Subject: Battery transfer cart for 5 t

Hello,

We make workshop handling gear and sell it through dealers. Their customers move dies and coils between presses, stores and crane bays, and they no longer want rails in the floor. Please design us a battery powered trackless transfer cart. We expect to sell about 100 a year, in the middle of the market: cost matters, but not at the price of breakdowns.

It carries 5 t, lowered by crane; allow half as much again for a hard landing. Loads stand on two bearers right across the deck, each 100 mm wide, with their common centre up to 100 mm from the deck's centre. The deck should be at least 1.3 x 2.2 m and no higher than 720 mm. Gates and lorries limit the cart to 1.7 m wide, 3 m long and 3 t empty. Dealers unload it by crane.

It works indoors on concrete, among dust and oil, with ramps of 3% and dips of up to 20 mm under any one wheel. Keep 40 mm clear of the floor. It must turn round within a 5 m circle and travel at 12 to 20 m/min. One person walks beside it with a corded handset or a radio.

Customers have 48 V chargers with two-pole 175 A plugs; others have only a 230 V socket. Reckon three hours' driving on a charge at a draw of 3 kW.

If either end touches someone, the cart must stop before the contact turns hard. Stops follow EN 60204-1, battery ventilation EN 62485-3. A dead cart must be towable, and dealers must reach the fuses with the load still on.

We cut, fold, weld, machine and paint in our own works. Around us are foundries, forges, plastics and rubber moulders, extruders, spring makers, electronics assemblers, platers and the usual bearing and drive stockists.

Regards,
Product manager

**Design reasoning**

**1. What a hard landing does to four corners**

I allow 2.7 t for the cart. With 5 t aboard, each of four corners bears (49 + 26.5)/4 = 18.9 kN. At 7.5 t in a landing it is (73.6 + 26.5)/4 = 25 kN. A 3% ramp with 2% rolling resistance asks 75.5 x 0.05 = 3.8 kN of pull.

**2. Turning inside 5 m without rails**

- Steered front wheels lose. With a 1.6 m wheelbase and 40 degrees of lock, the far end sweeps a 6.7 m circle.
- One driven turntable would turn tightly, but it needs a steering drive and cables that twist.
- I choose two fixed drive wheels, 1,080 apart, that steer by their difference in speed, and two swivel casters 1,600 behind them. The cart turns about the middle of its drive axle. The far bumper's corner then lies 2.28 m out, a 4.57 m circle.

**3. Keeping four corners on a floor with dips**

Four rigid corners would lift a wheel over a dip. A plain rocking beam keeps them all down, but leaves the casters no hold against roll. So both casters hang on a beam that rocks 2 degrees each way on a 60 pin, with a preloaded gas spring over each. 4.6 kN at 0.47 m holds 2.2 kN m before the beam moves. A 20 mm dip under one caster tilts it 20/940, or 1.2 degrees. At the stop a spring has moved 16.4 of its 19 mm.

In a landing with the load 100 mm aft and the forks swung forward, the rocker bears (73.6 x 0.9 + 26.5 x 0.8)/1.49 = 59 kN, 110 off the pin's middle. The bushes sit 104 apart, so one takes 59 x (1/2 + 110/104) = 92 kN. Counting only 40 mm of its bronze, that is 92,000/(40 x 60) = 38 MPa; whether bush and pin bear it has to be worked out before release.

**4. The torque that starts a turn**

- The ramp needs only 3.8 kN x 0.155 m/2 = 295 N m at each drive wheel.
- Starting a turn on the spot decides the drive. I estimate 170 N m of scrub at each swivel. Over 110 of trail that is 1.5 kN sideways. At the two swivels, 1.6 m behind the axle, this asks 4.6 kN at each drive wheel, about 710 N m. With the drive wheels' own scrub I reckon 880, still to be tested.
- Each wheel gets a 1.5 kW brushless motor and a 95:1 reducer, rated 800 N m at the wheel. The controllers limit the peak to 1,450; the reducer bears 1,550.
- The controllers hold the motors to 1,450 rpm. 1,450/95 rpm on a 310 wheel gives 14.9 m/min.
- The spring-applied brake holds 16 x 95 = 1,520 N m, just under the reducer's limit. The brake's tolerance and the gears' losses aren't counted, so the reducer's maker has to confirm it for emergency stops.

The motors lie lengthwise behind bevel reducers. Laid crosswise, motor and brake need 287, and only 170 is left between a reducer's inner end and the centre line.

**5. Drive units that come off whole**

Each wheel runs between two spherical roller bearings in a welded S355 bracket, held under the main beam by six M16 and two dowels. The outer bearing locates; the inner one floats 1 mm each way.

The reducer hangs on the wheel shaft. An arm of 170 stops it turning, with 1,520/0.17 = 8.9 kN in a rubber bush rated at 12 kN. The 50 shaft end in 42CrMo4 sees 1,520,000 x 16/(pi x 50³) = 62 MPa in torsion, keyway not counted.

For towing, a lever behind a hand hole opens each brake and a pawl holds it there. A sensor at each lever blocks driving until it is back at rest. A lug under the deck's rear edge takes a rigid bar by a 20 pin. It stands 50 out, less than the bumper does with its nose packed solid.

**6. Casters that swing under load**

One wide wheel would scrub across its whole width as the fork swings. I fit two crowned wheels of 250 x 80, 86 apart, which roll round each other. All six tyres are polyurethane on cast steel. Each swivel has two 33210 taper roller bearings in a welded sleeve, and the kingpin is bolted to the fork through its flange.

**7. The battery sets the frame**

At 3 kW for three hours the cart needs 9 kWh. Twenty-four lead-acid cells of 240 Ah hold 11.5. Lithium would be lighter, but the mass limit doesn't call for its price. The cells weigh 420 kg and stand upright between the axles.

Two welded S235 box beams, 200 x 200, run along either side, just above their cases. All of 7.5 t at the middle of one beam would give 73.6 kN x 1.6 m/4 over 705 cm³, or 42 MPa. Ducts through the beams lead the charging gas to slots in the sides, 113 cm² at the narrowest; for a gassing current of 0.8 A per 100 Ah I reckon the standard asks 65.

**8. A deck that comes off in pieces**

The deck is 1,500 x 2,500 and 640 high. In one piece, its 10 mm plate would weigh about 294 kg. Three plates of 84 to 111 kg each lift off by two eyes, and the control end opens by itself. Bearers across the deck rest over both main beams, so the plate needn't span with the load. A ribbed beam carries the long seam over the battery. Glued rubber faces the plates.

**9. Stopping within the rubber's give**

Each end has an aluminium carrier and a hollow EPDM nose with a switch strip, as wide as the skin. The strip closes after 2 mm, and about 50 more are left before the rubber packs solid. Waiting for the brakes alone takes too long, so the motors brake first at 1.6 m/s²: 5 mm of reaction plus 0.248²/(2 x 1.6) = 19.2 mm makes about 24 mm. Torque-off and contactor follow 0.25 s later, a category 1 stop.

**10. Controls, charging and cables**

The control face lies 60 behind the skin, so its 39 mm stop button isn't knocked. Behind a cover with two screws, a door opens on the branch fuses. The main fuse and isolator are reached through windows in the right skirt. Customers' chargers plug in at the front; a 30 A charger at the rear takes 230 V.

Towards the battery and the rear, power cables follow the right beam and signal cables the left, through grommets and clips; only the right release sensor's lead shares a grommet with the power cables. None crosses a moving joint, since motors, brakes and encoders are held to the frame. There are no hoses.

**Making, at 100 carts a year**

- Frame, brackets, rocker and forks: laser-cut plate, welded, with sawn angle and box section in the frame. Bearing bores and mounting faces are finished after welding, which pulls them out of line.
- Wheel centres and bearing housings: sand-cast, then turned. 200 drive wheel centres, 400 caster centres and 400 housings a year pay for patterns.
- Tyres: moulded on their centres.
- Shafts, pins, bosses, spacers: turned; bearing seats ground.
- Bumper carriers and noses: extruded, cut to length.
- Panels, tray and control box: laser-cut, folded where needed.
- Bought: motors, reducers, brakes, encoders, bearings, seals, gas springs, cells, switchgear, charger, lamps and fasteners.

**Assembly and service**

1. Weld, machine and paint the frame.
2. Build each drive unit on the bench. The reducer's key goes in after the shaft nut and seal, which could not pass over it. Bolt the unit under its pad.
3. Build the casters, bolt them to the rocker, then shim and pin it.
4. Lower in the battery and screw the seam beam over it.
5. Slide in the control box and fit the charger.
6. Fit panels and bumpers, wire through the box's hatch, then lay the deck. Test, then close the fuse door and front cover.

A reducer slides off inboard. The battery comes out upwards, after the two long deck plates and the seam beam.

**Check against the brief**

- 5 t, 7.5 t in landing: met in the main beams, 42 of 225 MPa; the whole cart to be proof-loaded.
- Load 100 mm to one side: with the forks forward, the lighter drive wheel keeps 75.5 x 0.69/(2 x 1.49) - (4.9 - 2.2)/1.08 = 15 kN, or about 14.7 with the load off diagonally. In a landing with the forks aft, the other bears 100.1 x 0.91/(2 x 1.71) + (7.4 - 2.2)/1.08 = 31 kN. Grip to be tested.
- Deck 1.5 x 2.5 m, 640 high: met.
- 1.5 m wide, 2.72 m long: met, and still met at up to 1.7 m wide with the side noses asked for below.
- Under 3 t: 2.7 t estimated; weigh the first cart.
- Crane unloading: to be proof-loaded. Four flush bosses take M20 hoist rings of 3.5 t, which are still to be chosen.
- Floor clearance: met on a level floor, with 60, but missed by the reducers in a dip at the top of a ramp. Posts, rails and skin end 82 up. With a drive wheel in a 20 mm dip at the foot of a 3% ramp, the front corner beside it comes down by 445 x 0.03 + 10 x 1.935/1.49 + 20 x 0.745/1.08 = 40, to 42; from 50 up it would come down to 10. The caster end comes down by 555 x 0.03 + 10 x 2.045/1.49 = 30, to 52. The bolts under the battery, 68 up, lose 14 in a dip and 12 at the top of a ramp, which leaves 42. The drive brackets and their bearing housings are cut flat 65 up and keep 65 - 20 x 1.2/1.08 = 43; left round, they would keep 33 and 35. The reducers, 60 up, keep 60 - 20 x 0.905/1.08 = 43 beside the axle; on 300 wheels they would keep 38. But they reach 145 further aft, where the top of a ramp takes another 3 and leaves 40. Any flattening or wear of the tyres goes below that, so the drive wheels must grow; by how much has to be worked out.
- 20 mm dips: met in travel. Empty, at the rocker's stop, the lighter drive wheel keeps about 3 kN, to be tested.
- 3% ramp: met, 295 of 800 N m.
- 5 m circle: met in size, 4.57 m, or at most 2 x √(2.16² + 0.85²) = 4.64 m with the side noses; starting the turn, at an estimated 880 of 1,450 N m, or up to 1,060 with the load off centre, is to be tested.
- Speed: met, 14.9 m/min.
- Fuses under load: met.
- Both ways of charging: provided, but the front plug takes only chargers of up to 80 A that suit sealed cells. Whether the customers' do is a question for the product manager, still unanswered.
- Handset or radio: met on the cart, by a socket and a receiver; the hand units are still to be chosen.
- Towing: met on the cart, to be tested. Both brakes can be held open, and the rear lug takes a forked bar, which is still to be chosen. The bar must be rigid, since nothing else brakes the cart then. 8 kN, twice the pull on a ramp, would put 8 kN x 0.88 m/4 over 12 cm³, or 147 MPa, on the ledge behind the lug. The cart must be towed no faster than it drives, as the motors turn along at 95:1.
- Stops to EN 60204-1: category 1 by layout, to be tested.
- Dust and oil: the motors are IP54, and the control box has no slots, which would let dust in; its joints and bend reliefs still need sealant, its door and hatch gaskets, and the model has none of these. EPDM swells in mineral oil, so the bumpers' noses and plugs must change to an oil-resistant rubber such as NBR. To be tested. The heat is led off through the box's floor; whether the controllers stay cool at 3 kW is to be tested too.
- Three hours: 78% of nominal capacity. Lead-acid gives less at this rate, so to be tested.
- Soft stop: about 24 of 50 mm by calculation, to be tested. After a loss of power the brakes alone need an estimated 31 to 44. Noses 20 shallower would leave only 35; the added 20 pack to 9 x 20/40 = 4.5, which leaves about 50. The bumpers run the skin's full 1,490, in front of the round corners; if they ended where those begin, the outer 60 mm of each corner would be bare.
- Ventilation: to be checked with each type of charger; 113 cm² allows a gassing current of 1.4 A per 100 Ah.
- Cost: not costed. Nor is the life of gears, bearings and welds worked out; release needs both.

Loads on small feet between the beams aren't allowed for; they could press the plate onto the battery, so both side bands must be lettered for bearers right across the deck only, which isn't drawn yet.

Two more weak spots still need a cure. The sides, and the bumpers' hard ends, have no contact strip while the cart turns. At full wheel speed the far corner would sweep at 0.248 x 2.28/0.54 = 1.05 m/s, so the controllers must hold turns to 6 degrees a second, which would make it 0.24; that limit has yet to be set. Both sides still need a switch strip in a soft nose, at most 100 deep for the gates; its place among the hand holes and windows has to be worked out. A load set down over the casters by mistake puts an estimated 38 kN on one; the cart stands, but the load must be shifted before driving. A load-measuring rocker pin must block the drive until then; its grease ways, its cable and the load at which it trips have to be worked out.

The model that follows has neither the side strips nor that pin yet. I'm holding back its release for both, and for the open points above.

design.py (build123d, millimetres) builds the pieces and their assembly, and ends with product, the parts list, where each made piece names the folder of its shop programs. Its other words: bodies: what moves as one, the first standing still; joins: how the copies of a body hold; joints: a tree, each at 0 in the pose drawn; stops: copies that meet at the end of a range; couples: gears, screws, belts and cables; followers: pushed along until they touch; rolls: how it runs on the floor; cables: drawn only; order: each copy with the way it comes from, and how far; show: about six seconds of the product at work; along: threaded on before the wire is fixed; carries: the load of its use; yearly: how many are made in a year; spec: the ratings, loads, sizes and flows of such a product; drives: what moves each axis; tools: tool points with their payload; unit: two parts of one bought reducer or screw. Part 1 of 4:

FILE: design.py
"""Battery trackless transfer cart, 5 t: two driven wheels, two swivel casters on a rocker, 48 V."""
import math

from build123d import *


# ---------------------------------------------------------------- deck and skin
WIDTH, LENGTH, DECK = 1500, 2500, 640
CORNER_R, OVERHANG, CLEARANCE = 60, 5, 82
FACING_T, DECK_T, SEAM_GAP = 3, 10, 4
SEAM_X, SEAM_Y = 50, -530  # the long seam and the cross seam
FRAME_TOP = DECK - FACING_T - DECK_T
SKIN_X, SKIN_Y, POST_R = WIDTH / 2 - OVERHANG, LENGTH / 2 - OVERHANG, CORNER_R - OVERHANG
FLAT_X, FLAT_Y = SKIN_X - POST_R, SKIN_Y - POST_R  # where the round corners begin
BAND_T, BAND_H = 8, 115
BAND_Z = FRAME_TOP - BAND_H
INNER_X, INNER_Y = SKIN_X - BAND_T, SKIN_Y - BAND_T
SKIN_T, BACK_T, JOINT = 3, 5, 1.5  # panels, what they are screwed to, and the gap beside them
SKIN_Z, COVER_Z, SKIN_TOP = 82, 92, BAND_Z - JOINT
RECESS_X, RECESS_Z, COVER_LIP = 253, 428, 27
DECK_SCREW_X, DECK_SCREW_Y, SUNK_HEAD = 712, 1207, 22.4  # ISO 10642 M10
NEAR_SCREW_YS = (-DECK_SCREW_Y, SEAM_Y - 30)
LONG_SCREW_YS = (SEAM_Y + 30, 350, DECK_SCREW_Y)
SEAM_SCREW_XS, SEAM_SCREW_Y = (SEAM_X - 50, SEAM_X + 50), 70
TAB_Y, TAB_W = -890, 60  # the screw in the middle of the near plate
CROSS_SEAM_SCREWS = [(SEAM_SCREW_XS[0], NEAR_SCREW_YS[1]), *[(x, LONG_SCREW_YS[0]) for x in SEAM_SCREW_XS]]
NEAR_SCREWS = [(s * DECK_SCREW_X, y) for s in (-1, 1) for y in NEAR_SCREW_YS] + [(SEAM_SCREW_XS[0], y) for y in (*NEAR_SCREW_YS, TAB_Y)]
LEFT_SCREWS = [(-DECK_SCREW_X, y) for y in LONG_SCREW_YS] + [(SEAM_SCREW_XS[0], y) for y in (LONG_SCREW_YS[0], SEAM_SCREW_Y, DECK_SCREW_Y)]
RIGHT_SCREWS = [(DECK_SCREW_X, y) for y in LONG_SCREW_YS] + [(SEAM_SCREW_XS[1], y) for y in (LONG_SCREW_YS[0], SEAM_SCREW_Y, DECK_SCREW_Y)]
NEAR_SPAN = (-WIDTH / 2, WIDTH / 2, -LENGTH / 2, SEAM_Y - SEAM_GAP / 2)
LEFT_SPAN = (-WIDTH / 2, SEAM_X - SEAM_GAP / 2, SEAM_Y + SEAM_GAP / 2, LENGTH / 2)
RIGHT_SPAN = (SEAM_X + SEAM_GAP / 2, WIDTH / 2, SEAM_Y + SEAM_GAP / 2, LENGTH / 2)
NEAR_EYES = [(s * 400, sum(NEAR_SPAN[2:]) / 2) for s in (-1, 1)]  # M12 for lifting eyes, evenly about each plate's centre of gravity
LEFT_EYES, RIGHT_EYES = ([((x0 + x1) / 2, (y0 + y1) / 2 + s * 290) for s in (-1, 1)] for x0, x1, y0, y1 in (LEFT_SPAN, RIGHT_SPAN))

# ---------------------------------------------------------------- end faces: x across, height
TOP_ROW, LOW_ROW = 498, 105
PANEL_SCREWS = [(670, TOP_ROW), (460, TOP_ROW), (670, LOW_ROW), (435, LOW_ROW)]
POST_SCREW, EXTRA_SCREW = (268, 482), (400, TOP_ROW)
UPPER_COVER_SCREWS, LOWER_COVER_SCREWS = ([(s * 237, z) for s in (-1, 1)] for z in (398, LOW_ROW))
COVER_SCREWS = UPPER_COVER_SCREWS + LOWER_COVER_SCREWS
FRONT_COVER_T, APRON_TOP = 2, 168  # the front cover is tucked behind the bumper, where the apron ends; with its two screws out it lifts off
MARKER, MARKER_W, MARKER_H, MARKER_PITCH = (602, 407), 88, 50, 72
BEACON, BEACON_D = (-328, 465), 62
SOCKET, SOCKET_FLANGE, SOCKET_T, SOCKET_PITCH = (448, 315), 36, 3, 28
SOCKET_HOLES = [(a * SOCKET_PITCH / 2, b * SOCKET_PITCH / 2) for a in (-1, 1) for b in (-1, 1)]
CHARGE, CHARGE_W, CHARGE_H = (317, 390), 58, 44
CHARGE_SCREWS = [(277, 382), (277, 404)]
PLUG_W, PLUG_H, PLUG_L, PLUG_PITCH, PLUG_HOLE_Y = 55, 25, 80, 28, 45  # two-pole 175 A connector
SHELF_Z = 370
HORN, REAR_STOP, INLET, ANTENNA = (-420, 215), (0, 465), (120, 310), (150, 465)
SILL, WINDOW_X, WINDOW_STEP, BAY_X, BAY_TOP = 240, 222, 412, (288, 650), 484  # openings of the end frames
BUMPER_L, BUMPER_Z, BUMPER_SCREW_XS = 1490, 153.5, (130, 400, 640)
CARRIER, CARRIER_WALL, CARRIER_WEB, CARRIER_MOUTH = 45, 3, 36, 30
PORT = (18, 15.5)  # screw ports of the carrier: out from the panel, above and below its middle
NOSE_R, NOSE_OUT, RUBBER_WALL, CAP_T = 20, 95, 3, 3
STRIP_T, STRIP_W, STRIP_GAP = 8, 20, 1  # the strip closes 2 into the nose's travel, and about 50 more are left before the rubber is packed solid
EDGE_CABLE_X, EDGE_HOLE = -20, 16
PANEL_HOLE = 22.3  # IEC 60947-5-1 hole for 22 mm devices

# ---------------------------------------------------------------- sides
ANGLE, ANGLE_T, RAIL_LEG = 50, 6, 25
POST_YS, POST_PITCH, POST_SCREW_ZS = (397, FLAT_Y - ANGLE / 2), 25, (157, 310, 490)
RAIL_SCREW_Y, RAIL_SCREW_Z = 795, SKIN_Z + ANGLE / 2
END_SKIRT_SCREWS = [(y + POST_PITCH / 2, z) for y in POST_YS for z in POST_SCREW_ZS] + [(RAIL_SCREW_Y, RAIL_SCREW_Z)]
MID_SKIRT_SCREWS = [(s * (POST_YS[0] - POST_PITCH / 2), z) for s in (-1, 1) for z in POST_SCREW_ZS] + [(0, RAIL_SCREW_Z)]
ISOLATOR, ISOLATOR_PLATE, HAND_HOLE = (-150, 330), (90, 6), (120, 110)
FUSE_AFT, FUSE_PITCH, FUSE_WINDOW = 160, 110, (160, 110)  # the main fuse sits beside the isolator, behind a window of its own
RELEASE_HOLE = (-275, 190)  # a hand reaches the brake's release lever here

# ---------------------------------------------------------------- frame
TRACK, WHEELBASE = 1080, 1600
DRIVE_Y, CASTER_Y = -WHEELBASE / 2, WHEELBASE / 2
BEAM_X, BEAM_W, BEAM_H, FLANGE_T, WEB_T, WEB_INSET = TRACK / 2, 200, 200, 20, 8, 30
BEAM_Z, BEAM_MID, WEB_H = FRAME_TOP - BEAM_H, FRAME_TOP - BEAM_H / 2, BEAM_H - 2 * FLANGE_T
FLANGE_X = BEAM_X - BEAM_W / 2  # inner edge of the main flanges
WEB_X, OUTER_WEB_X = FLANGE_X + WEB_INSET, FLANGE_X + BEAM_W - WEB_INSET
CROSS_YS, CROSS_W, SNIPE = (DRIVE_Y, SEAM_Y, -250, 530), 140, 12
PIVOT_W, PIVOT_WEB = 250, 98
WEB_YS = (*CROSS_YS, CASTER_Y - PIVOT_WEB, CASTER_Y + PIVOT_WEB)
LEDGE_W, OUTRIGGER_YS = 60, (-800, -250, 250, 800)
LUG_Y, LUG_Z = 530, 562
HOIST_D, HOIST_L, HOIST_THREAD = 60, 70, 36  # bosses flush with the side bands; M20 swivel hoist rings of 3.5 t are screwed in for lifting only
DUCT, DUCT_WALL, DUCT_R, DUCT_OUT, DUCT_YS, DUCT_Z = (100, 40), 3, 6, 6, (-120, 120), 577
SLIP = 0.5  # between a laser-cut opening and what is welded into it
TOW_HOLE, TOW_R, TOW_OUT = 22, 20, 30  # the towing eye, and its middle's distance from the rear end band
GROMMET_X, GROMMET_HOLE = 410, 50
CLIP_YS, CLIP_D, CLIP_ARM = (-30, 190, 410, 1100), 22, 20  # three beside the battery; the last holds the rear leads behind the caster
BOX_RAIL_X, BOX_RAIL_L, BOX_BOLT_X, BOX_BOLT_PITCH = 190, 330, 162, 160
BOX_RAIL_Y = INNER_Y - BOX_RAIL_L / 2
END_RAIL_L = 1320
STAY_W, STAY_T, BOX_STAY_Y = 32, 6, -1045  # stays hang the rails' tails from the frame; those of the box leave the reducers' way free

# ---------------------------------------------------------------- battery
CELL_L, CELL_W, CELL_H, POLE_H, COLUMNS, ROWS = 198, 83, 340, 30, 4, 6  # valve-regulated, in the DIN case 198 x 83
POLE_X = (CELL_L - CELL_W) / 2
BATTERY_Y = (CROSS_YS[2] + CROSS_YS[3]) / 2
BAY_L = CROSS_YS[3] - CROSS_YS[2] - CROSS_W
STRAP_T, STRAP_W, STRAP_X, STRAP_Y, STRAP_R, STRAP_Z = 10, 100, 470, 205, 15, 70
TRAY_T, TRAY_L, TRAY_H, TRAY_END_H, TRAY_R, TRAY_BOLT_X = 4, 870, 360, 470, 5, 420
TRAY_IN_L, TRAY_IN_W = COLUMNS * CELL_L + 4, ROWS * CELL_W + 4
TRAY_Z = STRAP_Z + STRAP_T
BAR_W, BAR_H, BAR_YS = 20, 20, (-2 * CELL_W, 0, 2 * CELL_W)
BAR_Z = TRAY_T + CELL_H + BAR_H / 2
POLE_Z, LINK_T = TRAY_T + CELL_H + POLE_H, 3
LID_T, LID_SPACER, LID_SPACER_X = 4, 25, 200
LID_Z, LID_POSTS = TRAY_T + CELL_H + BAR_H + LID_SPACER, [(s * LID_SPACER_X, y) for y in BAR_YS for s in (-1, 1)]
CELLS = [((c - (COLUMNS - 1) / 2) * CELL_L, (r - (ROWS - 1) / 2) * CELL_W) for r in range(ROWS) for c in range(COLUMNS)]
SEAM_BEAM_W, SEAT_L, SEAT_OUT, SEAT_SCREW_X = 160, 200, 45, 30
SEAT_SCREW_Y = BAY_L / 2 - SEAT_OUT / 2 - 2.5

# ---------------------------------------------------------------- drive units: u runs outboard from the wheel's middle
WHEEL_D, WHEEL_W, HUB_L = 310, 125, 130
TYRE_T, TYRE_LEAN, TYRE_R = 20, 3, 5
WHEEL_POCKET, CASTER_POCKET = (60, 110, 24), (60, 89, 26)  # hub radius, rim radius, web
POCKET_DRAFT, POCKET_R = 6, 8
PLATE_T, PAD_T, PAD_L, PAD_W = 20, 25, 440, 300
PAD_BOLTS = [(x, y) for x in (-120, 120) for y in (-130, 130)] + [(0, -197), (0, 197)]
PAD_DOWELS, DOWEL_TIGHT, DOWEL_SLIP = [(120, 60), (-120, -60)], 15.97, 16.1
CHEEK_U, CHEEK_R, CHEEK_W, RIB_X, RIB_H, RIB_T = 72, 100, 360, 156, 100, 12
CHEEK_TOP = BEAM_Z - PAD_T - PLATE_T - WHEEL_D / 2
FACE_STOCK, FACE_TOP = 2, 104  # the housings' seats are faced after welding, 184 +-0.2 apart, well inside the inner bearing's float
CHEEK_IN = CHEEK_U + FACE_STOCK
LOW_FLAT = 90  # below the axle, where cheeks and housings are cut flat to clear the floor in a dip
SEAT_D, COLLAR_D, COLLAR_L = 70, 84, 6
JOURNAL_D, BEARING_OD, BEARING_W, BEARING_U, FLOAT = 60, 110, 28, 88, 1  # spherical roller bearing 22212
TIGHT, EASY, DRIVEN = 0.02, 0.02, 0.08  # on the diameter: an m6 seat's interference, a g6 seat's play, an H7/u6 press fit
SPIGOT_D, HOUSING_D, HOUSING_U, HOUSING_PCD = 130, 196, 120, 168
COVER_D, COVER_T, COVER_PCD, COVER_ROOM = 138, 8, 124, 14
NIPPLE_ANGLE = 22.5
LAND_D, STUB_D, END_THREAD = 55, 50, 40
WHEEL_KEY, STUB_KEY = (20, 12, 100, 7.5, 4.9), (14, 9, 180, 5.5, 3.8)  # DIN 6885 A: width, height, length, depth in shaft and hub; the stub's bears 55 MPa at rated torque, 105 under the brake
REDUCER_U, REDUCER_W, HOLLOW_L, HOLLOW_D, RATIO = -265, 180, 210, 70, 95
REDUCER_PCD, ARM_BOLTS = 142, 8
STUB_U = REDUCER_U + HOLLOW_L / 2
SHAFT_ENDS = (REDUCER_U - HOLLOW_L / 2 + 2, 130)
ARM_T, ARM_L = 12, 170
ARM_BUSH_BORE, ARM_BUSH_D, ARM_BUSH_L, ARM_BUSH_OUTER_L = 40, 75, 70, 64
ARM_BOSS_D, ARM_BOSS_SPIGOT, ARM_BOSS_LIP = 100, 92, 4
TORQUE_PIN_D, TORQUE_PIN_SPIGOT, PIN_WASHER_T = 56, 44, 6
ARM_U = REDUCER_U + REDUCER_W / 2
TORQUE_PIN_L = -ARM_U - (ARM_BUSH_L + ARM_BUSH_OUTER_L) / 2 - CHEEK_IN - PLATE_T
MOTOR_X, MOTOR_RISE, MOTOR_L, MOTOR_PCD, MOTOR_FLANGE_T = 230, 20, 230, 165, 12  # flange IEC 90 B5
BRAKE_L, BRAKE_PCD, ENCODER_PITCH = 57.4, 112, 70
LEVER_ROOT, LEVER_SEAT, LEVER_L, LEVER_D, RELEASE = 74, 40, 340, 10, 10  # the hand release: its pivot from the motor's axis and from the brake's face; its swing
LEVER_X, LEVER_Y, LEVER_Z = BEAM_X + REDUCER_U + LEVER_ROOT, DRIVE_Y + MOTOR_X + MOTOR_L + LEVER_SEAT, WHEEL_D / 2 + MOTOR_RISE
CATCH_X, CATCH_T, CATCH_PLAY, CATCH_ROOM = 625, 6, 1, 8  # play ahead of the lever; room above and below it, where the gear motor rocks on its arm's bush
PAWL_PIVOT, PAWL_T, PAWL_EYE_R, PAWL_NOTCH, PAWL_DROP, PAWL_L = (-30, 26), 8, 13, (45, 63), 10, 120  # aft and up from the lever at rest
PAWL_PIN_D, PAWL_PIN_L, PAWL_WASHER_T = 8, 10, 1.6  # ISO 7379 shoulder screw
SENSOR, SENSOR_GAP, SENSOR_SET, SENSOR_WASHER_T = (40, 26, 12), 2, 5, 0.8  # its slots let it be set 5 each way, to suit the catch as welded
SENSOR_FACE = -LEVER_D / 2 - SENSOR_GAP
SENSOR_HOLES = [(SENSOR_FACE - 29, s * 7) for s in (-1, 1)]
ENCODER_HUB_L, ENCODER_SET_Z = 38, 33

# ---------------------------------------------------------------- rocker and casters
PIVOT_Z, PIVOT_D, ROCK = 335, 60, 2
BUSH_D, BUSH_L, BOSS_D, BOSS_L = 70, 40, 94, 144
ROCKER_L, ROCKER_GAP, ROCKER_TOP, ROCKER_Z = 1140, 120, 405, 350
# Twin crowned wheels roll round each other as the fork swings: about 170 N m of scrub at 18.9 kN and a friction of 0.6, so a turn on the spot asks 880 N m of each drive
CASTER_X, TRAIL, CASTER_D, CASTER_W, CASTER_PITCH, TREAD_CROWN = 470, 110, 250, 80, 86, 1.5
CASTER_PLATE, CASTER_BOLTS = (200, 250), [(x, y) for x in (-75, 75) for y in (-102, 102)]
# A preloaded spring over each caster takes up to 2.2 kN m of roll; an uneven floor rocks it to its stop while the empty cart's lighter drive wheel still bears 3 kN.
# The 5 t travel centred on the deck: their centre lies in an ellipse of 150 to each side and 200 fore and aft. There, going either way, each drive wheel bears 12 to 25 kN
# and grips 1.1 times what a turn on the spot asks (1060 N m at most), braking holds to 1.7 m/s2, and a caster bears 27 kN at most (30 while its fork swings).
# Set down over the casters by mistake, 5 t put 38 kN on one of them: its swivel bears that twice over, but the load must be shifted before the cart moves.
ROCKER_PAD, SPRING_Y, SPRING_D, SPRING_H, SPRING_STROKE, SPRING_ROD = (200, 284), 115, 50, 57, 19, 28
ROCKER_BELLY, ROCKER_KNEE = (60, 255), (CASTER_X - CASTER_PLATE[0] / 2, ROCKER_Z - PLATE_T)  # the lower edge rises from the belly to the pad
ROCKER_RIB_X = ROCKER_KNEE[0] + 5
BEAD_ROOM = 6  # the box's flanges stand in from the side plates' edges
ROCKER_FLANGE_Z = ROCKER_TOP - BEAD_ROOM - RIB_T
BELLY_SLOPE = Vector(*ROCKER_KNEE) - Vector(*ROCKER_BELLY)
BELLY_L = 320
HANGER_Y = PIVOT_WEB - PLATE_T / 2
PIVOT_SHIM, FORK_SHIM = 2, 1.5  # nominal: shims are chosen in steps of 0.1 to suit the gaps as welded
PIN_L, KEEPER_T, KEEPER_DEPTH, KEEPER_SCREWS = 260, 10, 8, [(-40, 39), (40, 39)]
KEEPER_U, KEEPER_SLOT, SLOT_R = HANGER_Y + PLATE_T + KEEPER_T / 2, KEEPER_T + 0.4, 0.5
PIN_PLAY, GREASE_WAY = 0.05, 70  # H8/f7
STOP_T, STOP_W = 12, 60
STOP_X = round((BEAM_Z - STOP_T - PIVOT_Z - (ROCKER_TOP - PIVOT_Z) / math.cos(math.radians(ROCK))) / math.tan(math.radians(ROCK)))
CASTER_PLATE_Z = ROCKER_Z - 2 * PLATE_T
CROWN_Z, CROWN_W, CROWN_YS, KINGPIN_SEAT = 260, 240, (-70, 150), 60
KINGPIN_FLANGE, KINGPIN_FLANGE_T, KINGPIN_PCD, KINGPIN_BOLTS = 110, 12, 88, 6
KINGPIN_BLEND, KINGPIN_ROOT = 3, 1.5  # radii at the step and at the flange
TAPER_BORE, TAPER_OD = 50, 90
HUB_T, HUB_B, HUB_C = 21.75, 20, 17  # taper roller bearing 30210: overall, cone, cup; its cage needs 3 behind the cup
SWIVEL_T, SWIVEL_B, SWIVEL_C = 32, 32, 24.5  # taper roller bearing 33210, 155 kN static; its cage needs 5
CUP_SEAT = TAPER_OD - 0.04  # N7
CUP_SHOULDER, RING_L, LEG_LEAD = 80, 14, 1
SPACER_NOSE, SPACER_NOSE_D, SPACER_COLLAR_D = 6, 57, CUP_SHOULDER - 1
FORK_GAP = 2 * (CASTER_PITCH + FORK_SHIM)
NUT_H, AXLE_THREAD, AXLE_NUT_H = 14, 45, 12
CUP_U = CASTER_PITCH / 2 - RING_L - HUB_T
LOWER_CUP_Z, UPPER_CUP_Z = CROWN_Z + PLATE_T + RING_L + SWIVEL_T, 352
SLEEVE_D, SLEEVE_ZS, CAP_PCD, SWIVEL_CAP_T, SWIVEL_CAP_H = 110, (283, UPPER_CUP_Z + SWIVEL_T - 1), 100, 3, 20  # the sleeve ends under the kingpin's nut, so a hook spanner reaches it

# ---------------------------------------------------------------- control box: x, y from its middle, z from its underside
BOX_W, BOX_D, BOX_H, BOX_T, BOX_SETBACK, BOX_Z = 420, 310, 250, 2, 60, 255
BOX_Y = -SKIN_Y + BOX_SETBACK + BOX_D / 2
DEVICE_Z, BUTTON_XS, SELECTOR_X, KEY_X, GAUGE_X, STOP_BUTTON_X = 223, (-176, -145), -76, -5, 65, 134
GAUGE_HOLE = 36.3
FRONT_GLAND_XS, FRONT_GLAND_Z = (-190, -163, -136, -50, -20, 10, 40, 127, 154, 181), 157
POWER_GLAND_XS, MOTOR_GLAND_X, POWER_Z = (-48, -18, 12, 42), 100, 145
SIGNAL_GLAND_XS, SIGNAL_Z = (-170, -142, -114, -86, -58, -30, 142, 170, -2, 26, 114, 86), 100
LID_SCREW_Y, LID_SCREW_Z = 85, 18
HATCH, HATCH_Y, HATCH_OPENING = (400, 256), -14, (376, 216)  # lifts straight out between the end ledge and the deck tab
HATCH_SCREWS = [(a * 105, HATCH_Y + b * 118) for a in (-1, 1) for b in (-1, 1)]
DOOR, DOOR_Z, DOOR_OPENING = (340, 105), 62.5, (300, 85)  # behind the front cover: fuses, plugs and the relay's terminals are reached with the load on
DOOR_SCREW_X = (DOOR[0] + DOOR_OPENING[0]) / 4
GEAR_PLATE, GEAR_T = (390, 296), 12  # the plate and all that stands on it
GEAR_Z = BOX_T + GEAR_T
GEAR_SCREWS = [(x, y) for x in (-115, 115) for y in (-132, -12)]
BOX_BOLTS = [(s * BOX_BOLT_X, -BOX_RAIL_Y - BOX_Y + k * BOX_BOLT_PITCH / 2) for s in (-1, 1) for k in (-1, 1)]
CONTROLLERS, CONTROLLER_HOLES = [(-100, 68), (100, 68)], [(x, y) for x in (-42, 42) for y in (-63, 63)]
CONTACTOR, BUS, FOOT_HOLES = (0, 85), (0, 15), [(-38, 0), (38, 0)]
BRANCH, BRANCH_H, BRANCH_WAYS, BRANCH_PITCH, BRANCH_HOLES = (78, -132), 55, 5, 22, [(-63, 0), (63, 0)]  # its fuses face the door
BOARD, BOARD_SIZE, BOARD_T, STANDOFF = (-75, -72), (150, 100), 1.6, 10
BOARD_HOLES = [(x, y) for x in (-70, 70) for y in (-45, 45)]
BOARD_TERMINALS = {name: (-58.5 + 14 * k, 43) for k, name in enumerate(("horn", "beacon", "left lamps", "right lamps", "left brake", "right brake", "contactor"))}
BOARD_TERMINALS |= {"safe supply": (42, 43), "supply": (58.5, 43)}
BOARD_PLUGS = {"panel": (-50, -43), "handset": (-27, -43), "pilot": (-9, -43), "radio": (8, -43), "left drive": (30, -43), "right drive": (48, -43)}
DIN_RAIL, DIN_L, DIN_HOLE_X, DIN_H = (85, -70), 140, 64, 7.5  # EN 60715 rail, 35 x 7.5
RELAY_X, RECEIVER_X, CONVERTER_X, MODULE_H = 39, 89, 135, 90
CHARGER_L, CHARGER_H = 265, 110
HORN_STRAP_T, EARTH_LUG_T = 3.5, 1.5

# Holes that locate a plate in the welding jig and screw it down for boring
JIG_D = 9
CHEEK_JIG, CROWN_JIG, LEG_JIG = [(x, y) for x in (-130, 130) for y in (135, 200)], [(-55, -50), (55, -50), (0, 90)], [(-70, 90), (0, 90)]

UP = (Align.CENTER, Align.CENTER, Align.MIN)
DOWN = (Align.CENTER, Align.CENTER, Align.MAX)
CLEAR = {3: 3.4, 4: 4.5, 5: 5.5, 6: 6.6, 8: 9, 10: 11, 12: 13.5, 16: 17.5}
WEDGE_WASHERS = {5: (5.4, 9, 1.8), 6: (6.5, 10.8, 1.8), 8: (8.7, 13.5, 2.5), 10: (10.7, 16.6, 2.5), 12: (13, 19.5, 2.5), 16: (17, 25.4, 3.4)}  # DIN 25201-4 pairs: bore, outside, height
LOCKED = {"Bracket bolt": 16, "Caster bolt": 16, "Housing bolt": 16, "End bolt": 16, "Arm bolt": 12, "Motor bolt": 10, "Keeper bolt": 10, "Kingpin bolt": 10, "Box bolt": 8, "Brake screw": 6, "Horn screw": 5, "Earth screw": 5}
PITCH = {3: 0.5, 4: 0.7, 5: 0.8, 6: 1, 8: 1.25, 10: 1.5, 12: 1.75, 16: 2, 20: 2.5}


# ================================================================ features
def polar(d, count, start=0):
    return [(d / 2 * math.cos(a), d / 2 * math.sin(a)) for a in (math.radians(start + 360 * k / count) for k in range(count))]


def flipped(points):
    return [(-x, y) for x, y in points]


def frame(origin, z, x):
    return Location(Plane(origin, x_dir=x, z_dir=z))


def holes(d, points):
    """Through holes along z."""
    with Locations(*points):
        Hole(d / 2)


def sink(d, depth, places):
    """Flat-bottomed holes that run down each place's z."""
    with Locations(*places):
        Cylinder(d / 2, depth, align=DOWN, mode=Mode.SUBTRACT)


def tapped(d, depth, places, pitch=None, drilled=None):
    """Blind threads that run down each place's z, with the tap drill's length and point."""
    core = d - (pitch or PITCH[d])
    drilled = drilled or depth + 3 * (pitch or PITCH[d])
    sink(d, depth, places)
    sink(core, drilled, places)
    with Locations(*[p * Pos(0, 0, -drilled) for p in places]):
        Cone(0, core / 2, 0.3 * core, align=DOWN, mode=Mode.SUBTRACT)


def half_section(*corners):
    """The section of a round piece from (radius, z) corners; a third number is that corner's chamfer."""
    points = []
    for k, (r, z, *cut) in enumerate(corners):
        here = Vector(r, z)
        ends = (corners[k - 1], corners[(k + 1) % len(corners)])
        points += [here + (Vector(*end[:2]) - here).normalized() * cut[0] for end in ends] if cut else [here]
    with BuildSketch(Plane.XZ) as section:
        with BuildLine():
            Polyline(*points, close=True)
        make_face()
    return section.sketch


def bent_section(plane, t, r, *corners):
    """The section of bent sheet: its outer face runs through the corners with the metal on the left."""
    points = [Vector(*c) for c in corners]
    left = [Vector(-(b - a).Y, (b - a).X).normalized() * t for a, b in zip(points, points[1:])]
    inner = [p + a + b for p, a, b in zip(points, [Vector(), *left], [*left, Vector()])]
    with BuildSketch(plane) as section:
        Polygon(*[(p.X, p.Y) for p in points + inner[::-1]], align=None)
        for bends, radius in ((inner[1:-1], r), (points[1:-1], r + t)):
            fillet([section.vertices().sort_by_distance(p)[0] for p in bends], radius)
    return section.sketch


def eye_outline(centre, r, *corners):
    """A plate that runs from straight corners (anticlockwise) down to a round eye."""
    c, ends = Vector(*centre), []
    for corner, way in ((corners[0], -1), (corners[-1], 1)):
        out = Vector(*corner) - c
        ends.append(c + out.normalized().rotate(Axis.Z, way * math.degrees(math.acos(r / out.length))) * r)
    with BuildSketch() as outline:
        with BuildLine():
            Polyline(ends[0], *corners, ends[1])
            ThreePointArc(ends[1], c - Vector(0, r), ends[0])
        make_face()
    return outline.sketch


def angle_section(w, h):
    with BuildSketch() as section:
        Polygon((0, 0), (w, 0), (w, ANGLE_T), (ANGLE_T, ANGLE_T), (ANGLE_T, h), (0, h), align=None)
    return section.sketch


# ================================================================ frame: all but the bands and corner posts
def make_main_flange():
    with BuildPart() as flange:
        Box(BEAM_W, 2 * INNER_Y, FLANGE_T, align=UP)
    return flange.part


def make_main_web():
    with BuildPart() as web:
        Box(2 * INNER_Y, WEB_H, WEB_T, align=UP)
        holes(6, [(y, CLIP_ARM) for y in CLIP_YS])  # M6 for cable clips; in the outer web they vent the box
        with BuildSketch(), Locations(*[(y, DUCT_Z + SLIP / 2 - BEAM_MID) for y in DUCT_YS]):  # the ducts lie on the openings' sills
            RectangleRounded(DUCT[0] + SLIP, DUCT[1] + SLIP, DUCT_R)
        extrude(amount=WEB_T, mode=Mode.SUBTRACT)
    return web.part


def make_cross_flange():
    with BuildPart() as flange:
        Box(2 * FLANGE_X, CROSS_W, FLANGE_T, align=UP)
    return flange.part


def make_seam_flange():  # the upper flange under the cross seam
    with BuildPart() as flange:
        add(make_cross_flange())
        holes(10, [(x, y - SEAM_Y) for x, y in CROSS_SEAM_SCREWS])  # M10
    return flange.part


def make_deck_tab():
    with BuildPart() as tab:
        Box(TAB_W, 2 * (DRIVE_Y - CROSS_W / 2 - TAB_Y), FLANGE_T, align=UP)
        holes(10, [(0, 0)])  # M10
    return tab.part


def make_vent_duct():
    with BuildPart() as duct:
        with BuildSketch():
            RectangleRounded(*DUCT, DUCT_R)
            RectangleRounded(DUCT[0] - 2 * DUCT_WALL, DUCT[1] - 2 * DUCT_WALL, DUCT_R - DUCT_WALL, mode=Mode.SUBTRACT)
        extrude(amount=BEAM_W / 2 - WEB_INSET + DUCT_OUT, both=True)
    return duct.part


def make_pivot_flange():
    with BuildPart() as flange:
        Box(2 * FLANGE_X, PIVOT_W, FLANGE_T, align=UP)
    return flange.part


def make_cross_web():
    with BuildPart() as web:
        Box(2 * WEB_X, WEB_H, WEB_T, align=UP)
        chamfer(web.edges().filter_by(Axis.Z), SNIPE)  # clears the main beam's fillet welds
        holes(GROMMET_HOLE, [(-GROMMET_X, 0), (GROMMET_X, 0)])
    return web.part


def make_outrigger():
    reach, low, high = INNER_X - OUTER_WEB_X, BEAM_Z + FLANGE_T, FRAME_TOP - FLANGE_T
    with BuildPart() as gusset:
        with BuildSketch():
            Polygon((0, low + SNIPE), (SNIPE, low), (WEB_INSET + 10, low), (reach, BAND_Z), (reach, high), (SNIPE, high), (0, high - SNIPE), align=None)
        extrude(amount=WEB_T)
    return gusset.part


def make_lifting_lug():
    reach, seat, low, high = INNER_X - OUTER_WEB_X, SKIN_X - HOIST_L - OUTER_WEB_X, BEAM_Z + FLANGE_T, FRAME_TOP - FLANGE_T
    with BuildPart() as lug:
        with BuildSketch():
            Polygon((0, low + SNIPE), (SNIPE, low), (WEB_INSET + 10, low), (reach, BAND_Z), (reach, high), (SNIPE, high), (0, high - SNIPE), align=None)
            with Locations((seat, LUG_Z)):  # the boss is welded into this notch
                Rectangle(HOIST_L, HOIST_D + SLIP, align=(Align.MIN, Align.CENTER), mode=Mode.SUBTRACT)
        extrude(amount=PLATE_T)
    return lug.part


def make_lifting_boss():  # z = 0 in the skin; the chamfer takes the weld to the band, which is dressed flush
    with BuildPart() as boss:
        revolve(half_section((0, -HOIST_L), (HOIST_D / 2, -HOIST_L, 1), (HOIST_D / 2, 0, 4), (0, 0)), Axis.Z)
        tapped(20, HOIST_THREAD, [Location()])
    return boss.part


def make_tow_lug():  # the eye lies at the origin; a forked bar is pinned to it
    with BuildPart() as lug:
        extrude(eye_outline((0, 0), TOW_R, (50, TOW_OUT), (-50, TOW_OUT)), amount=PLATE_T)
        holes(TOW_HOLE, [(0, 0)])
    return lug.part


def make_end_band():
    with BuildPart() as band:
        Box(2 * FLAT_X, BAND_H, BAND_T, align=UP)
    return band.part


def make_side_band():
    middle = BAND_Z + BAND_H / 2
    with BuildPart() as band:
        Box(2 * FLAT_Y, BAND_H, BAND_T, align=UP)
        holes(HOIST_D + 0.2, [(s * LUG_Y, LUG_Z - middle) for s in (-1, 1)])  # for the lifting bosses
        extrude(vents((0, DUCT_Z + 5 - middle), 4, 2), amount=BAND_T, mode=Mode.SUBTRACT)  # the battery's gas comes out here
    return band.part


def make_end_ledge():
    with BuildPart() as ledge:
        Box(2 * FLANGE_X, LEDGE_W, FLANGE_T, align=UP)
        holes(10, [(x, 0) for x in SEAM_SCREW_XS])  # M10
    return ledge.part


def make_side_ledge():
    with BuildPart() as ledge:
        Box(LEDGE_W, 2 * INNER_Y, FLANGE_T, align=UP)
        fillet(ledge.edges().filter_by(Axis.Z).group_by(Axis.X)[-1], POST_R - BAND_T)
        holes(10, [(DECK_SCREW_X - INNER_X + LEDGE_W / 2, y) for y in NEAR_SCREW_YS + LONG_SCREW_YS])  # M10
    return ledge.part


def make_corner_post():
    with BuildPart() as post:
        with BuildSketch():
            Circle(POST_R)
            Circle(POST_R - BACK_T, mode=Mode.SUBTRACT)
            Rectangle(POST_R, POST_R, align=(Align.MIN, Align.MAX), mode=Mode.INTERSECT)
        extrude(amount=FRAME_TOP - CLEARANCE)
    return post.part


def make_end_frame():
    with BuildPart() as plate:
        with BuildSketch():
            Polygon((-FLAT_X, SKIN_Z), (FLAT_X, SKIN_Z), (FLAT_X, BAND_Z), (RECESS_X, BAND_Z), (RECESS_X, WINDOW_STEP), (WINDOW_X, WINDOW_STEP), (WINDOW_X, SILL),
                    (-WINDOW_X, SILL), (-WINDOW_X, WINDOW_STEP), (-RECESS_X, WINDOW_STEP), (-RECESS_X, BAND_Z), (-FLAT_X, BAND_Z), align=None)
            with Locations(*[(s * sum(BAY_X) / 2, (SILL + BAY_TOP) / 2) for s in (-1, 1)]):
                RectangleRounded(BAY_X[1] - BAY_X[0], BAY_TOP - SILL, 10, mode=Mode.SUBTRACT)
        extrude(amount=BACK_T)
        one_side = [*PANEL_SCREWS, POST_SCREW, *[(x, BUMPER_Z) for x in BUMPER_SCREW_XS]]
        holes(5, [*one_side, *flipped(one_side), EXTRA_SCREW, *COVER_SCREWS, HORN])  # M5; at the rear the horn's hole is the earth stud's
        holes(CLEAR[5], CHARGE_SCREWS)
        holes(EDGE_HOLE, [(EDGE_CABLE_X, BUMPER_Z)])
    return plate.part


def make_side_post():
    with BuildPart() as post:
        extrude(angle_section(ANGLE, ANGLE), amount=BAND_Z - SKIN_Z - ANGLE)
        sink(6, ANGLE_T, [frame((ANGLE / 2 + s * POST_PITCH / 2, 0, z - SKIN_Z - ANGLE), (0, -1, 0), (1, 0, 0)) for s in (-1, 1) for z in POST_SCREW_ZS])  # M6
    return post.part


def make_side_rail():
    with BuildPart() as rail:
        extrude(angle_section(RAIL_LEG, ANGLE), amount=FLAT_Y, both=True)  # the short leg clears the casters' sweep
        sink(6, ANGLE_T, [frame((0, RAIL_SCREW_Z - SKIN_Z, s * RAIL_SCREW_Y), (-1, 0, 0), (0, 1, 0)) for s in (-1, 0, 1)])  # M6
    return rail.part


def make_end_rail():
    with BuildPart() as rail:
        extrude(angle_section(ANGLE, ANGLE), amount=END_RAIL_L / 2, both=True)
        low = [x for x, z in PANEL_SCREWS + flipped(PANEL_SCREWS) + COVER_SCREWS if z == LOW_ROW and abs(x) < END_RAIL_L / 2]
        sink(CLEAR[8], ANGLE_T, [frame((0, LOW_ROW - SKIN_Z, x), (-1, 0, 0), (0, 1, 0)) for x in low])  # room for the tap and the screws' tips
    return rail.part


def make_box_rail():
    with BuildPart() as rail:
        extrude(angle_section(ANGLE, ANGLE), amount=BOX_RAIL_L / 2, both=True)
        sink(CLEAR[8], ANGLE_T, [frame((BOX_RAIL_X - BOX_BOLT_X, 0, s * BOX_BOLT_PITCH / 2), (0, -1, 0), (1, 0, 0)) for s in (-1, 1)])
    return rail.part


def make_box_stay():  # x out from the rail, y up from the rail's top
    foot, knee, reach, high = 5, 30, FLANGE_X - BOX_RAIL_X, BEAM_Z - BOX_Z
    with BuildPart() as stay:
        with BuildSketch():
            Polygon((0, foot - ANGLE), (knee + 10, foot - ANGLE), (reach + 60, high), (reach + 10, high), (knee, -foot), (0, -foot), align=None)
        extrude(amount=STAY_T)
    return stay.part


def make_charger_stay():
    with BuildPart() as stay:
        Box(STAY_W, BEAM_Z - BOX_Z + ANGLE - 5, STAY_T, align=(Align.MIN, Align.MAX, Align.MIN))
    return stay.part


def make_isolator_plate():
    wide, thick = ISOLATOR_PLATE
    with BuildPart() as plate:
        with Locations((-wide / 2, -wide / 2)):
            Box(wide / 2 + FUSE_AFT + FUSE_WINDOW[0] / 2, BEAM_Z - ISOLATOR[1] + wide / 2, thick, align=Align.MIN)
        fillet(plate.edges().filter_by(Axis.Z).group_by(Axis.Y)[0], 15)
        holes(PANEL_HOLE, [(0, 0)])
        holes(4, [(FUSE_AFT + s * FUSE_PITCH / 2, 0) for s in (-1, 1)])  # M4
    return plate.part


def make_release_catch():
    """Guides a brake's release lever in a slot, ends its swing, and carries its pawl and its sensor. x aft and y up from the lever at rest."""
    swing, rest, slot = math.radians(RELEASE), -LEVER_D / 2 - CATCH_PLAY, LEVER_D / 2 + CATCH_ROOM
    end = round((CATCH_X + CATCH_T - LEVER_X) * math.tan(swing) + LEVER_D / 2 / math.cos(swing), 1)
    fore, back, mouth, ramp, low, knee, high = SENSOR_FACE - SENSOR[0] - 5, 80, 10, 15, -30, 35, BEAM_Z - LEVER_Z
    with BuildPart() as catch:
        with BuildSketch():
            Polygon((fore, low), (rest, low), (rest, slot), (end, slot), (end, -slot), (mouth + ramp, -slot), (mouth, -slot - ramp / 2), (mouth, low),
                    (back, low), (back, high), (0, high), (fore, knee), align=None)
            with Locations(*SENSOR_HOLES):
                SlotCenterToCenter(2 * SENSOR_SET, CLEAR[4], mode=Mode.SUBTRACT)
        extrude(amount=CATCH_T)
        holes(6, [PAWL_PIVOT])  # M6
    return catch.part


def make_release_pawl():
    """Holds a brake open for towing. It lies on the lever, and its notch falls over it at the end of the swing, 4 past the rod's middle.
    The brake's springs push below the pivot and so hold it down; a finger lifts its nose to free the lever. x aft and y up from the pivot."""
    under, (tooth, heel) = LEVER_D / 2 - PAWL_PIVOT[1], (a - PAWL_PIVOT[0] for a in PAWL_NOTCH)
    with BuildPart() as pawl:
        with BuildSketch():
            Polygon((0, -PAWL_EYE_R), (10, -PAWL_EYE_R), (18, under), (tooth, under), (tooth, under + PAWL_DROP), (heel, under + PAWL_DROP), (heel, under), (heel + 8, under), (heel + 16, 0),
                    (PAWL_L, 0), (PAWL_L, PAWL_EYE_R), (0, PAWL_EYE_R), align=None)
            Circle(PAWL_EYE_R)
        extrude(amount=PAWL_T)
        fillet(pawl.edges().filter_by(Axis.Z).group_by(Axis.X)[-1], 4)
        holes(PAWL_PIN_D + 0.3, [(0, 0)])
    return pawl.part


def make_drive_pad():
    with BuildPart() as pad:
        Box(PAD_W, PAD_L, PAD_T, align=UP)
        fillet(pad.edges().filter_by(Axis.Z), 15)
        holes(16, PAD_BOLTS)  # M16
        holes(DOWEL_SLIP, PAD_DOWELS)
    return pad.part


def make_pivot_hanger():
    with BuildPart() as hanger:
        extrude(eye_outline((0, 0), 62, (140, BEAM_Z - PIVOT_Z - 15), (140, BEAM_Z - PIVOT_Z), (-140, BEAM_Z - PIVOT_Z), (-140, BEAM_Z - PIVOT_Z - 15)), amount=PLATE_T)
        holes(PIVOT_D, [(0, 0)])  # H8
        holes(10, KEEPER_SCREWS)  # M10
    return hanger.part


def make_rocker_stop():
    with BuildPart() as stop:
        Box(STOP_W, ROCKER_GAP + 2 * PLATE_T + 10, STOP_T, align=UP)
    return stop.part


def make_battery_strap():
    high = BEAM_Z - STRAP_Z
    with BuildPart() as strap:
        extrude(bent_section(Plane.XZ, STRAP_T, STRAP_R, (-STRAP_X, high), (-STRAP_X, 0), (STRAP_X, 0), (STRAP_X, high)), amount=STRAP_W / 2, both=True)
        holes(10, [(-TRAY_BOLT_X, 0), (TRAY_BOLT_X, 0)])  # M10
    return strap.part


def make_seam_seat():
    with BuildPart() as seat:
        Box(SEAT_L, 2 * SEAT_OUT, PLATE_T, align=UP)
        holes(10, [(s * SEAT_SCREW_X, BAY_L / 2 - SEAT_SCREW_Y) for s in (-1, 1)])  # M10
    return seat.part


def make_seam_beam():
    with BuildPart() as beam:
        Box(SEAM_BEAM_W, BAY_L - 4, FLANGE_T, align=UP)
        holes(10, [(x - SEAM_X, SEAM_SCREW_Y - BATTERY_Y) for x in SEAM_SCREW_XS])  # M10
        with Locations(*[(s * SEAT_SCREW_X, k * SEAT_SCREW_Y, FLANGE_T) for s in (-1, 1) for k in (-1, 1)]):
            CounterSinkHole(CLEAR[10] / 2, SUNK_HEAD / 2, counter_sink_angle=90)
    return beam.part


def make_seam_rib():
    with BuildPart() as rib:
        Box(BAY_L - 2 * SEAT_OUT - 30, 80, WEB_T, align=UP)
        chamfer(rib.edges().filter_by(Axis.Z).group_by(Axis.Y)[0], 40)
    return rib.part


# ================================================================ deck
def deck_outline(x0, x1, y0, y1):
    with BuildSketch() as outline:
        RectangleRounded(WIDTH, LENGTH, CORNER_R)
        with Locations((x0, y0)):
            Rectangle(x1 - x0, y1 - y0, align=Align.MIN, mode=Mode.INTERSECT)
    return outline.sketch


def deck_plate(span, screws, eyes):
    with BuildPart() as plate:
        extrude(deck_outline(*span), amount=DECK_T)
        with Locations(*[(x, y, DECK_T) for x, y in screws]):
            CounterSinkHole(CLEAR[10] / 2, SUNK_HEAD / 2, counter_sink_angle=90)
        holes(12, eyes)  # M12
    return plate.part


def deck_facing(span, screws, eyes):
    with BuildPart() as facing:
        extrude(deck_outline(*span), amount=FACING_T)
        holes(24, screws)
        holes(14, eyes)
    return facing.part


def make_near_plate():
    return deck_plate(NEAR_SPAN, NEAR_SCREWS, NEAR_EYES)


def make_left_plate():
    return deck_plate(LEFT_SPAN, LEFT_SCREWS, LEFT_EYES)


def make_right_plate():
    return deck_plate(RIGHT_SPAN, RIGHT_SCREWS, RIGHT_EYES)


def make_near_facing():
    return deck_facing(NEAR_SPAN, NEAR_SCREWS, NEAR_EYES)


def make_left_facing():
    return deck_facing(LEFT_SPAN, LEFT_SCREWS, LEFT_EYES)


def make_right_facing():
    return deck_facing(RIGHT_SPAN, RIGHT_SCREWS, RIGHT_EYES)


# ================================================================ skin
def skin_outline(x0, x1, z0=SKIN_Z, z1=SKIN_TOP):
    with BuildSketch() as outline:
        with Locations((x0, z0)):
            RectangleRounded(x1 - x0, z1 - z0, 1.5, align=Align.MIN)
    return outline.sketch


def end_panel_holes(side):
    """What all four outer panels have: screws, the bumper's screws, and the marker lamp's seat."""
    holes(CLEAR[5], [(side * x, z) for x, z in PANEL_SCREWS + [(x, BUMPER_Z) for x in BUMPER_SCREW_XS[1:]]])
    holes(3, [(side * MARKER[0] + s * MARKER_PITCH / 2, MARKER[1]) for s in (-1, 1)])  # M3
    holes(12, [(side * MARKER[0], MARKER[1])])


def cover_holes(screws):
    holes(CLEAR[5], screws + [(s * BUMPER_SCREW_XS[0], BUMPER_Z) for s in (-1, 1)])
    holes(EDGE_HOLE + 3, [(EDGE_CABLE_X, BUMPER_Z)])


def vents(centre, columns, rows):
    with BuildSketch() as slots:
        with Locations(centre), GridLocations(110, 24, columns, rows):
            SlotOverall(90, 8)
    return slots.sketch


def make_left_panel():
    with BuildPart() as panel:
        extrude(skin_outline(-FLAT_X + JOINT, -RECESS_X), amount=SKIN_T)
        end_panel_holes(-1)
        holes(PANEL_HOLE, [BEACON])
    return panel.part


def make_right_panel():
    with BuildPart() as panel:
        extrude(skin_outline(RECESS_X, FLAT_X - JOINT), amount=SKIN_T)
        end_panel_holes(1)
        holes(CLEAR[5], [POST_SCREW, EXTRA_SCREW])
        holes(CLEAR[4], CHARGE_SCREWS)
        holes(25.2, [SOCKET])
        holes(3, [(SOCKET[0] + x, SOCKET[1] + z) for x, z in SOCKET_HOLES])  # M3
        with BuildSketch(), Locations(CHARGE):
            RectangleRounded(CHARGE_W, CHARGE_H, 2)
        extrude(amount=SKIN_T, mode=Mode.SUBTRACT)
    return panel.part


def make_rear_panel():
    with BuildPart() as panel:
        extrude(skin_outline(RECESS_X, FLAT_X - JOINT), amount=SKIN_T)
        end_panel_holes(1)
        holes(CLEAR[5], [POST_SCREW])
    return panel.part


def make_front_cover():
    t = FRONT_COVER_T
    with BuildPart() as cover:
        extrude(bent_section(Plane.YZ, t, t, (RECESS_Z, SKIN_T - COVER_LIP), (RECESS_Z, t), (APRON_TOP + JOINT, t)), amount=RECESS_X - JOINT, both=True)
        holes(CLEAR[5], UPPER_COVER_SCREWS)
    return cover.part


def make_front_apron():
    with BuildPart() as apron:
        extrude(skin_outline(JOINT - RECESS_X, RECESS_X - JOINT, COVER_Z, APRON_TOP), amount=SKIN_T)
        cover_holes(LOWER_COVER_SCREWS)
    return apron.part


def make_rear_cover():
    with BuildPart() as cover:
        extrude(skin_outline(JOINT - RECESS_X, RECESS_X - JOINT, COVER_Z), amount=SKIN_T)
        cover_holes(COVER_SCREWS)
        holes(PANEL_HOLE, [REAR_STOP])
        holes(16.2, [ANTENNA])
        extrude(vents((-80, 325), 2, 6), amount=SKIN_T, mode=Mode.SUBTRACT)
        with BuildSketch(), Locations(INLET):
            RectangleRounded(56, 46, 5)  # the mains plug reaches the charger here
        extrude(amount=SKIN_T, mode=Mode.SUBTRACT)
    return cover.part


def make_end_skirt():
    with BuildPart() as skirt:
        extrude(skin_outline(POST_YS[0] + JOINT / 2, FLAT_Y - JOINT), amount=SKIN_T)
        holes(CLEAR[6], END_SKIRT_SCREWS)
    return skirt.part

def middle_skirt(*hand_holes):
    with BuildPart() as skirt:
        extrude(skin_outline(JOINT / 2 - POST_YS[0], POST_YS[0] - JOINT / 2), amount=SKIN_T)
        holes(CLEAR[6], MID_SKIRT_SCREWS)
        extrude(vents((0, 440), 5, 3), amount=SKIN_T, mode=Mode.SUBTRACT)
        with BuildSketch(), Locations(*hand_holes):
            RectangleRounded(*HAND_HOLE, 30)
        extrude(amount=SKIN_T, mode=Mode.SUBTRACT)
    return skirt.part


def make_vent_skirt():
    return middle_skirt(*flipped([RELEASE_HOLE]))


def make_isolator_skirt():
    with BuildPart() as skirt:
        add(middle_skirt(RELEASE_HOLE, ISOLATOR))
        with BuildSketch(), Locations((ISOLATOR[0] + FUSE_AFT, ISOLATOR[1])):
            RectangleRounded(*FUSE_WINDOW, 30)
        extrude(amount=SKIN_T, mode=Mode.SUBTRACT)
    return skirt.part


def make_charge_bracket():  # x as on the end face, y back from the end frame, z up from the shelf's top
    left, leg, start, deep = CHARGE_SCREWS[0][0] - 11, 21, 3 * BACK_T, 70
    with BuildPart() as bracket:
        extrude(bent_section(Plane.YZ.offset(left), BACK_T, BACK_T, (0, CHARGE_SCREWS[1][1] + 9 - SHELF_Z), (0, -BACK_T), (deep, -BACK_T)), amount=leg, dir=(1, 0, 0))
        with Locations((left, start, 0)):
            Box(CHARGE[0] + PLUG_W / 2 - left, deep - start, BACK_T, align=(Align.MIN, Align.MIN, Align.MAX))
        holes(CLEAR[6], [(CHARGE[0] + s * PLUG_PITCH / 2, PLUG_HOLE_Y - BACK_T) for s in (-1, 1)])
        sink(4, BACK_T, [frame((x, 0, z - SHELF_Z), (0, -1, 0), (1, 0, 0)) for x, z in CHARGE_SCREWS])  # M4
    return bracket.part


# ================================================================ bumpers: x out from the panel, y up, z along
def carrier_section():
    half, wall = CARRIER / 2, CARRIER_WALL
    with BuildSketch() as section:
        RectangleRounded(CARRIER, CARRIER, 1.5, align=(Align.MIN, Align.CENTER))
        with Locations((CARRIER_WEB / 2, 0)):
            RectangleRounded(CARRIER_WEB - 2 * wall, CARRIER - 2 * wall, 1, mode=Mode.SUBTRACT)
        with Locations((CARRIER_WEB, 0)):  # the slot for the rubber's feet
            Rectangle(CARRIER - wall - CARRIER_WEB, CARRIER - 2 * wall, align=(Align.MIN, Align.CENTER), mode=Mode.SUBTRACT)
            Rectangle(half, CARRIER_MOUTH, align=(Align.MIN, Align.CENTER), mode=Mode.SUBTRACT)
        with Locations(*[(PORT[0], s * PORT[1]) for s in (-1, 1)]):
            Circle(4.5)
            Circle(1.65, mode=Mode.SUBTRACT)
    return section.sketch


def make_bumper_carrier():
    half = BUMPER_L / 2 - CAP_T
    with BuildPart() as carrier:
        extrude(carrier_section(), amount=half, both=True)
        for x, d in [(s * x, 14) for x in BUMPER_SCREW_XS for s in (-1, 1)] + [(-EDGE_CABLE_X, 9)]:  # the driver passes the web
            sink(d, CARRIER_WALL, [frame((CARRIER_WEB, 0, x), (1, 0, 0), (0, 1, 0))])
            sink(CLEAR[5] if d == 14 else d, CARRIER_WALL, [frame((CARRIER_WALL, 0, x), (1, 0, 0), (0, 1, 0))])
        sink(4, 13, [frame((PORT[0], s * PORT[1], k * half), (0, 0, k), (1, 0, 0)) for s in (-1, 1) for k in (-1, 1)])  # M4
    return carrier.part


def nose_outline(start, r):
    with BuildSketch() as outline:
        with Locations((start, 0)):
            Rectangle(NOSE_OUT - start, 2 * r, align=(Align.MIN, Align.CENTER))
        with Locations((NOSE_OUT, 0)):
            Circle(r)
    return outline.sketch


def rubber_section():
    play, lip, neck, rib = 0.3, CARRIER - CARRIER_WALL, CARRIER_MOUTH - 0.6, CARRIER_WEB + STRIP_T + STRIP_GAP
    with BuildSketch() as section:
        add(nose_outline(CARRIER + play, NOSE_R))
        with Locations((CARRIER_WEB + play, 0)):
            Rectangle(lip - CARRIER_WEB - 2 * play, CARRIER - 2 * CARRIER_WALL - 2 * play, align=(Align.MIN, Align.CENTER))
            Rectangle(12, neck, align=(Align.MIN, Align.CENTER))
            Rectangle(STRIP_T, STRIP_W + 2 * play, align=(Align.MIN, Align.CENTER), mode=Mode.SUBTRACT)  # the switch strip lies behind two lips
            Rectangle(20, 3 * RUBBER_WALL, align=(Align.MIN, Align.CENTER), mode=Mode.SUBTRACT)
        add(nose_outline(CARRIER + play + RUBBER_WALL, NOSE_R - RUBBER_WALL), mode=Mode.SUBTRACT)
        with Locations((rib, 0)):  # the rib presses the switch strip, then buckles
            Rectangle(NOSE_OUT + NOSE_R - RUBBER_WALL / 2 - rib, RUBBER_WALL, align=(Align.MIN, Align.CENTER))
    return section.sketch


def make_bumper_rubber():
    with BuildPart() as rubber:
        extrude(rubber_section(), amount=BUMPER_L / 2 - CAP_T, both=True)
    return rubber.part


def make_bumper_cap():
    with BuildPart() as cap:
        with BuildSketch():
            RectangleRounded(CARRIER, CARRIER, 1.5, align=(Align.MIN, Align.CENTER))
        extrude(amount=CAP_T)
        holes(CLEAR[4], [(PORT[0], s * PORT[1]) for s in (-1, 1)])
    return cap.part


def make_bumper_plug():
    with BuildPart() as plug:
        extrude(nose_outline(CARRIER + 0.3, NOSE_R), amount=CAP_T)
    return plug.part


# ================================================================ drive units
def make_bracket_top():
    with BuildPart() as top:
        Box(PAD_W, PAD_L, PLATE_T, align=UP)
        fillet(top.edges().filter_by(Axis.Z), 15)
        holes(CLEAR[16], PAD_BOLTS)
        holes(DOWEL_TIGHT, PAD_DOWELS)  # P7
    return top.part


def make_bracket_cheek():
    x, knee = CHEEK_W / 2, CHEEK_TOP - RIB_H - 15
    with BuildPart() as cheek:
        extrude(eye_outline((0, 0), CHEEK_R, (x, knee), (x, CHEEK_TOP), (-x, CHEEK_TOP), (-x, knee)), amount=PLATE_T)
        with Locations((0, FACE_TOP, PLATE_T)):  # the housing's seat
            Box(CHEEK_W, FACE_TOP + CHEEK_R + 1, FACE_STOCK, align=(Align.CENTER, Align.MAX, Align.MAX), mode=Mode.SUBTRACT)
        with Locations((0, -LOW_FLAT)):
            Box(CHEEK_W, CHEEK_R, 3 * PLATE_T, align=(Align.CENTER, Align.MAX, Align.CENTER), mode=Mode.SUBTRACT)
        holes(SPIGOT_D, [(0, 0)])
        holes(16, polar(HOUSING_PCD, 4, 45))  # M16
        holes(TORQUE_PIN_SPIGOT, [(0, ARM_L)])  # the inner cheek takes the torque pin
        holes(JIG_D, CHEEK_JIG)
    return cheek.part


def make_bracket_rib():
    with BuildPart() as rib:
        Box(2 * CHEEK_IN, RIB_H, RIB_T, align=UP)
        chamfer(rib.edges().filter_by(Axis.Z).group_by(Axis.Y)[-1], SNIPE)
    return rib.part


def pocket_section(hub, rim, web, side):
    """A wheel's cast pocket on one side of its web."""
    deep = HUB_L / 2 + 15 - web / 2
    lean = deep * math.tan(math.radians(POCKET_DRAFT))
    with BuildSketch(Plane.XZ) as section:
        with BuildLine():
            top = side * (web / 2 + deep)
            FilletPolyline((hub - lean, top), (hub, side * web / 2), (rim, side * web / 2), (rim + lean, top), radius=POCKET_R)
            Line((hub - lean, top), (rim + lean, top))
        make_face()
    return section.sketch


def make_wheel_centre():
    r, w, h, bore = WHEEL_D / 2 - TYRE_T, WHEEL_W / 2, HUB_L / 2, SEAT_D / 2
    with BuildPart() as wheel:
        revolve(half_section((bore, -h, 1), (80, -h), (80, -w), (r, -w), (r, w), (80, w), (80, h), (bore, h, 1)), Axis.Z)
        for side in (-1, 1):
            revolve(pocket_section(*WHEEL_POCKET, side), Axis.Z, mode=Mode.SUBTRACT)
        Box(WHEEL_KEY[0], bore + WHEEL_KEY[4], HUB_L, align=(Align.CENTER, Align.MIN, Align.CENTER), mode=Mode.SUBTRACT)
    return wheel.part
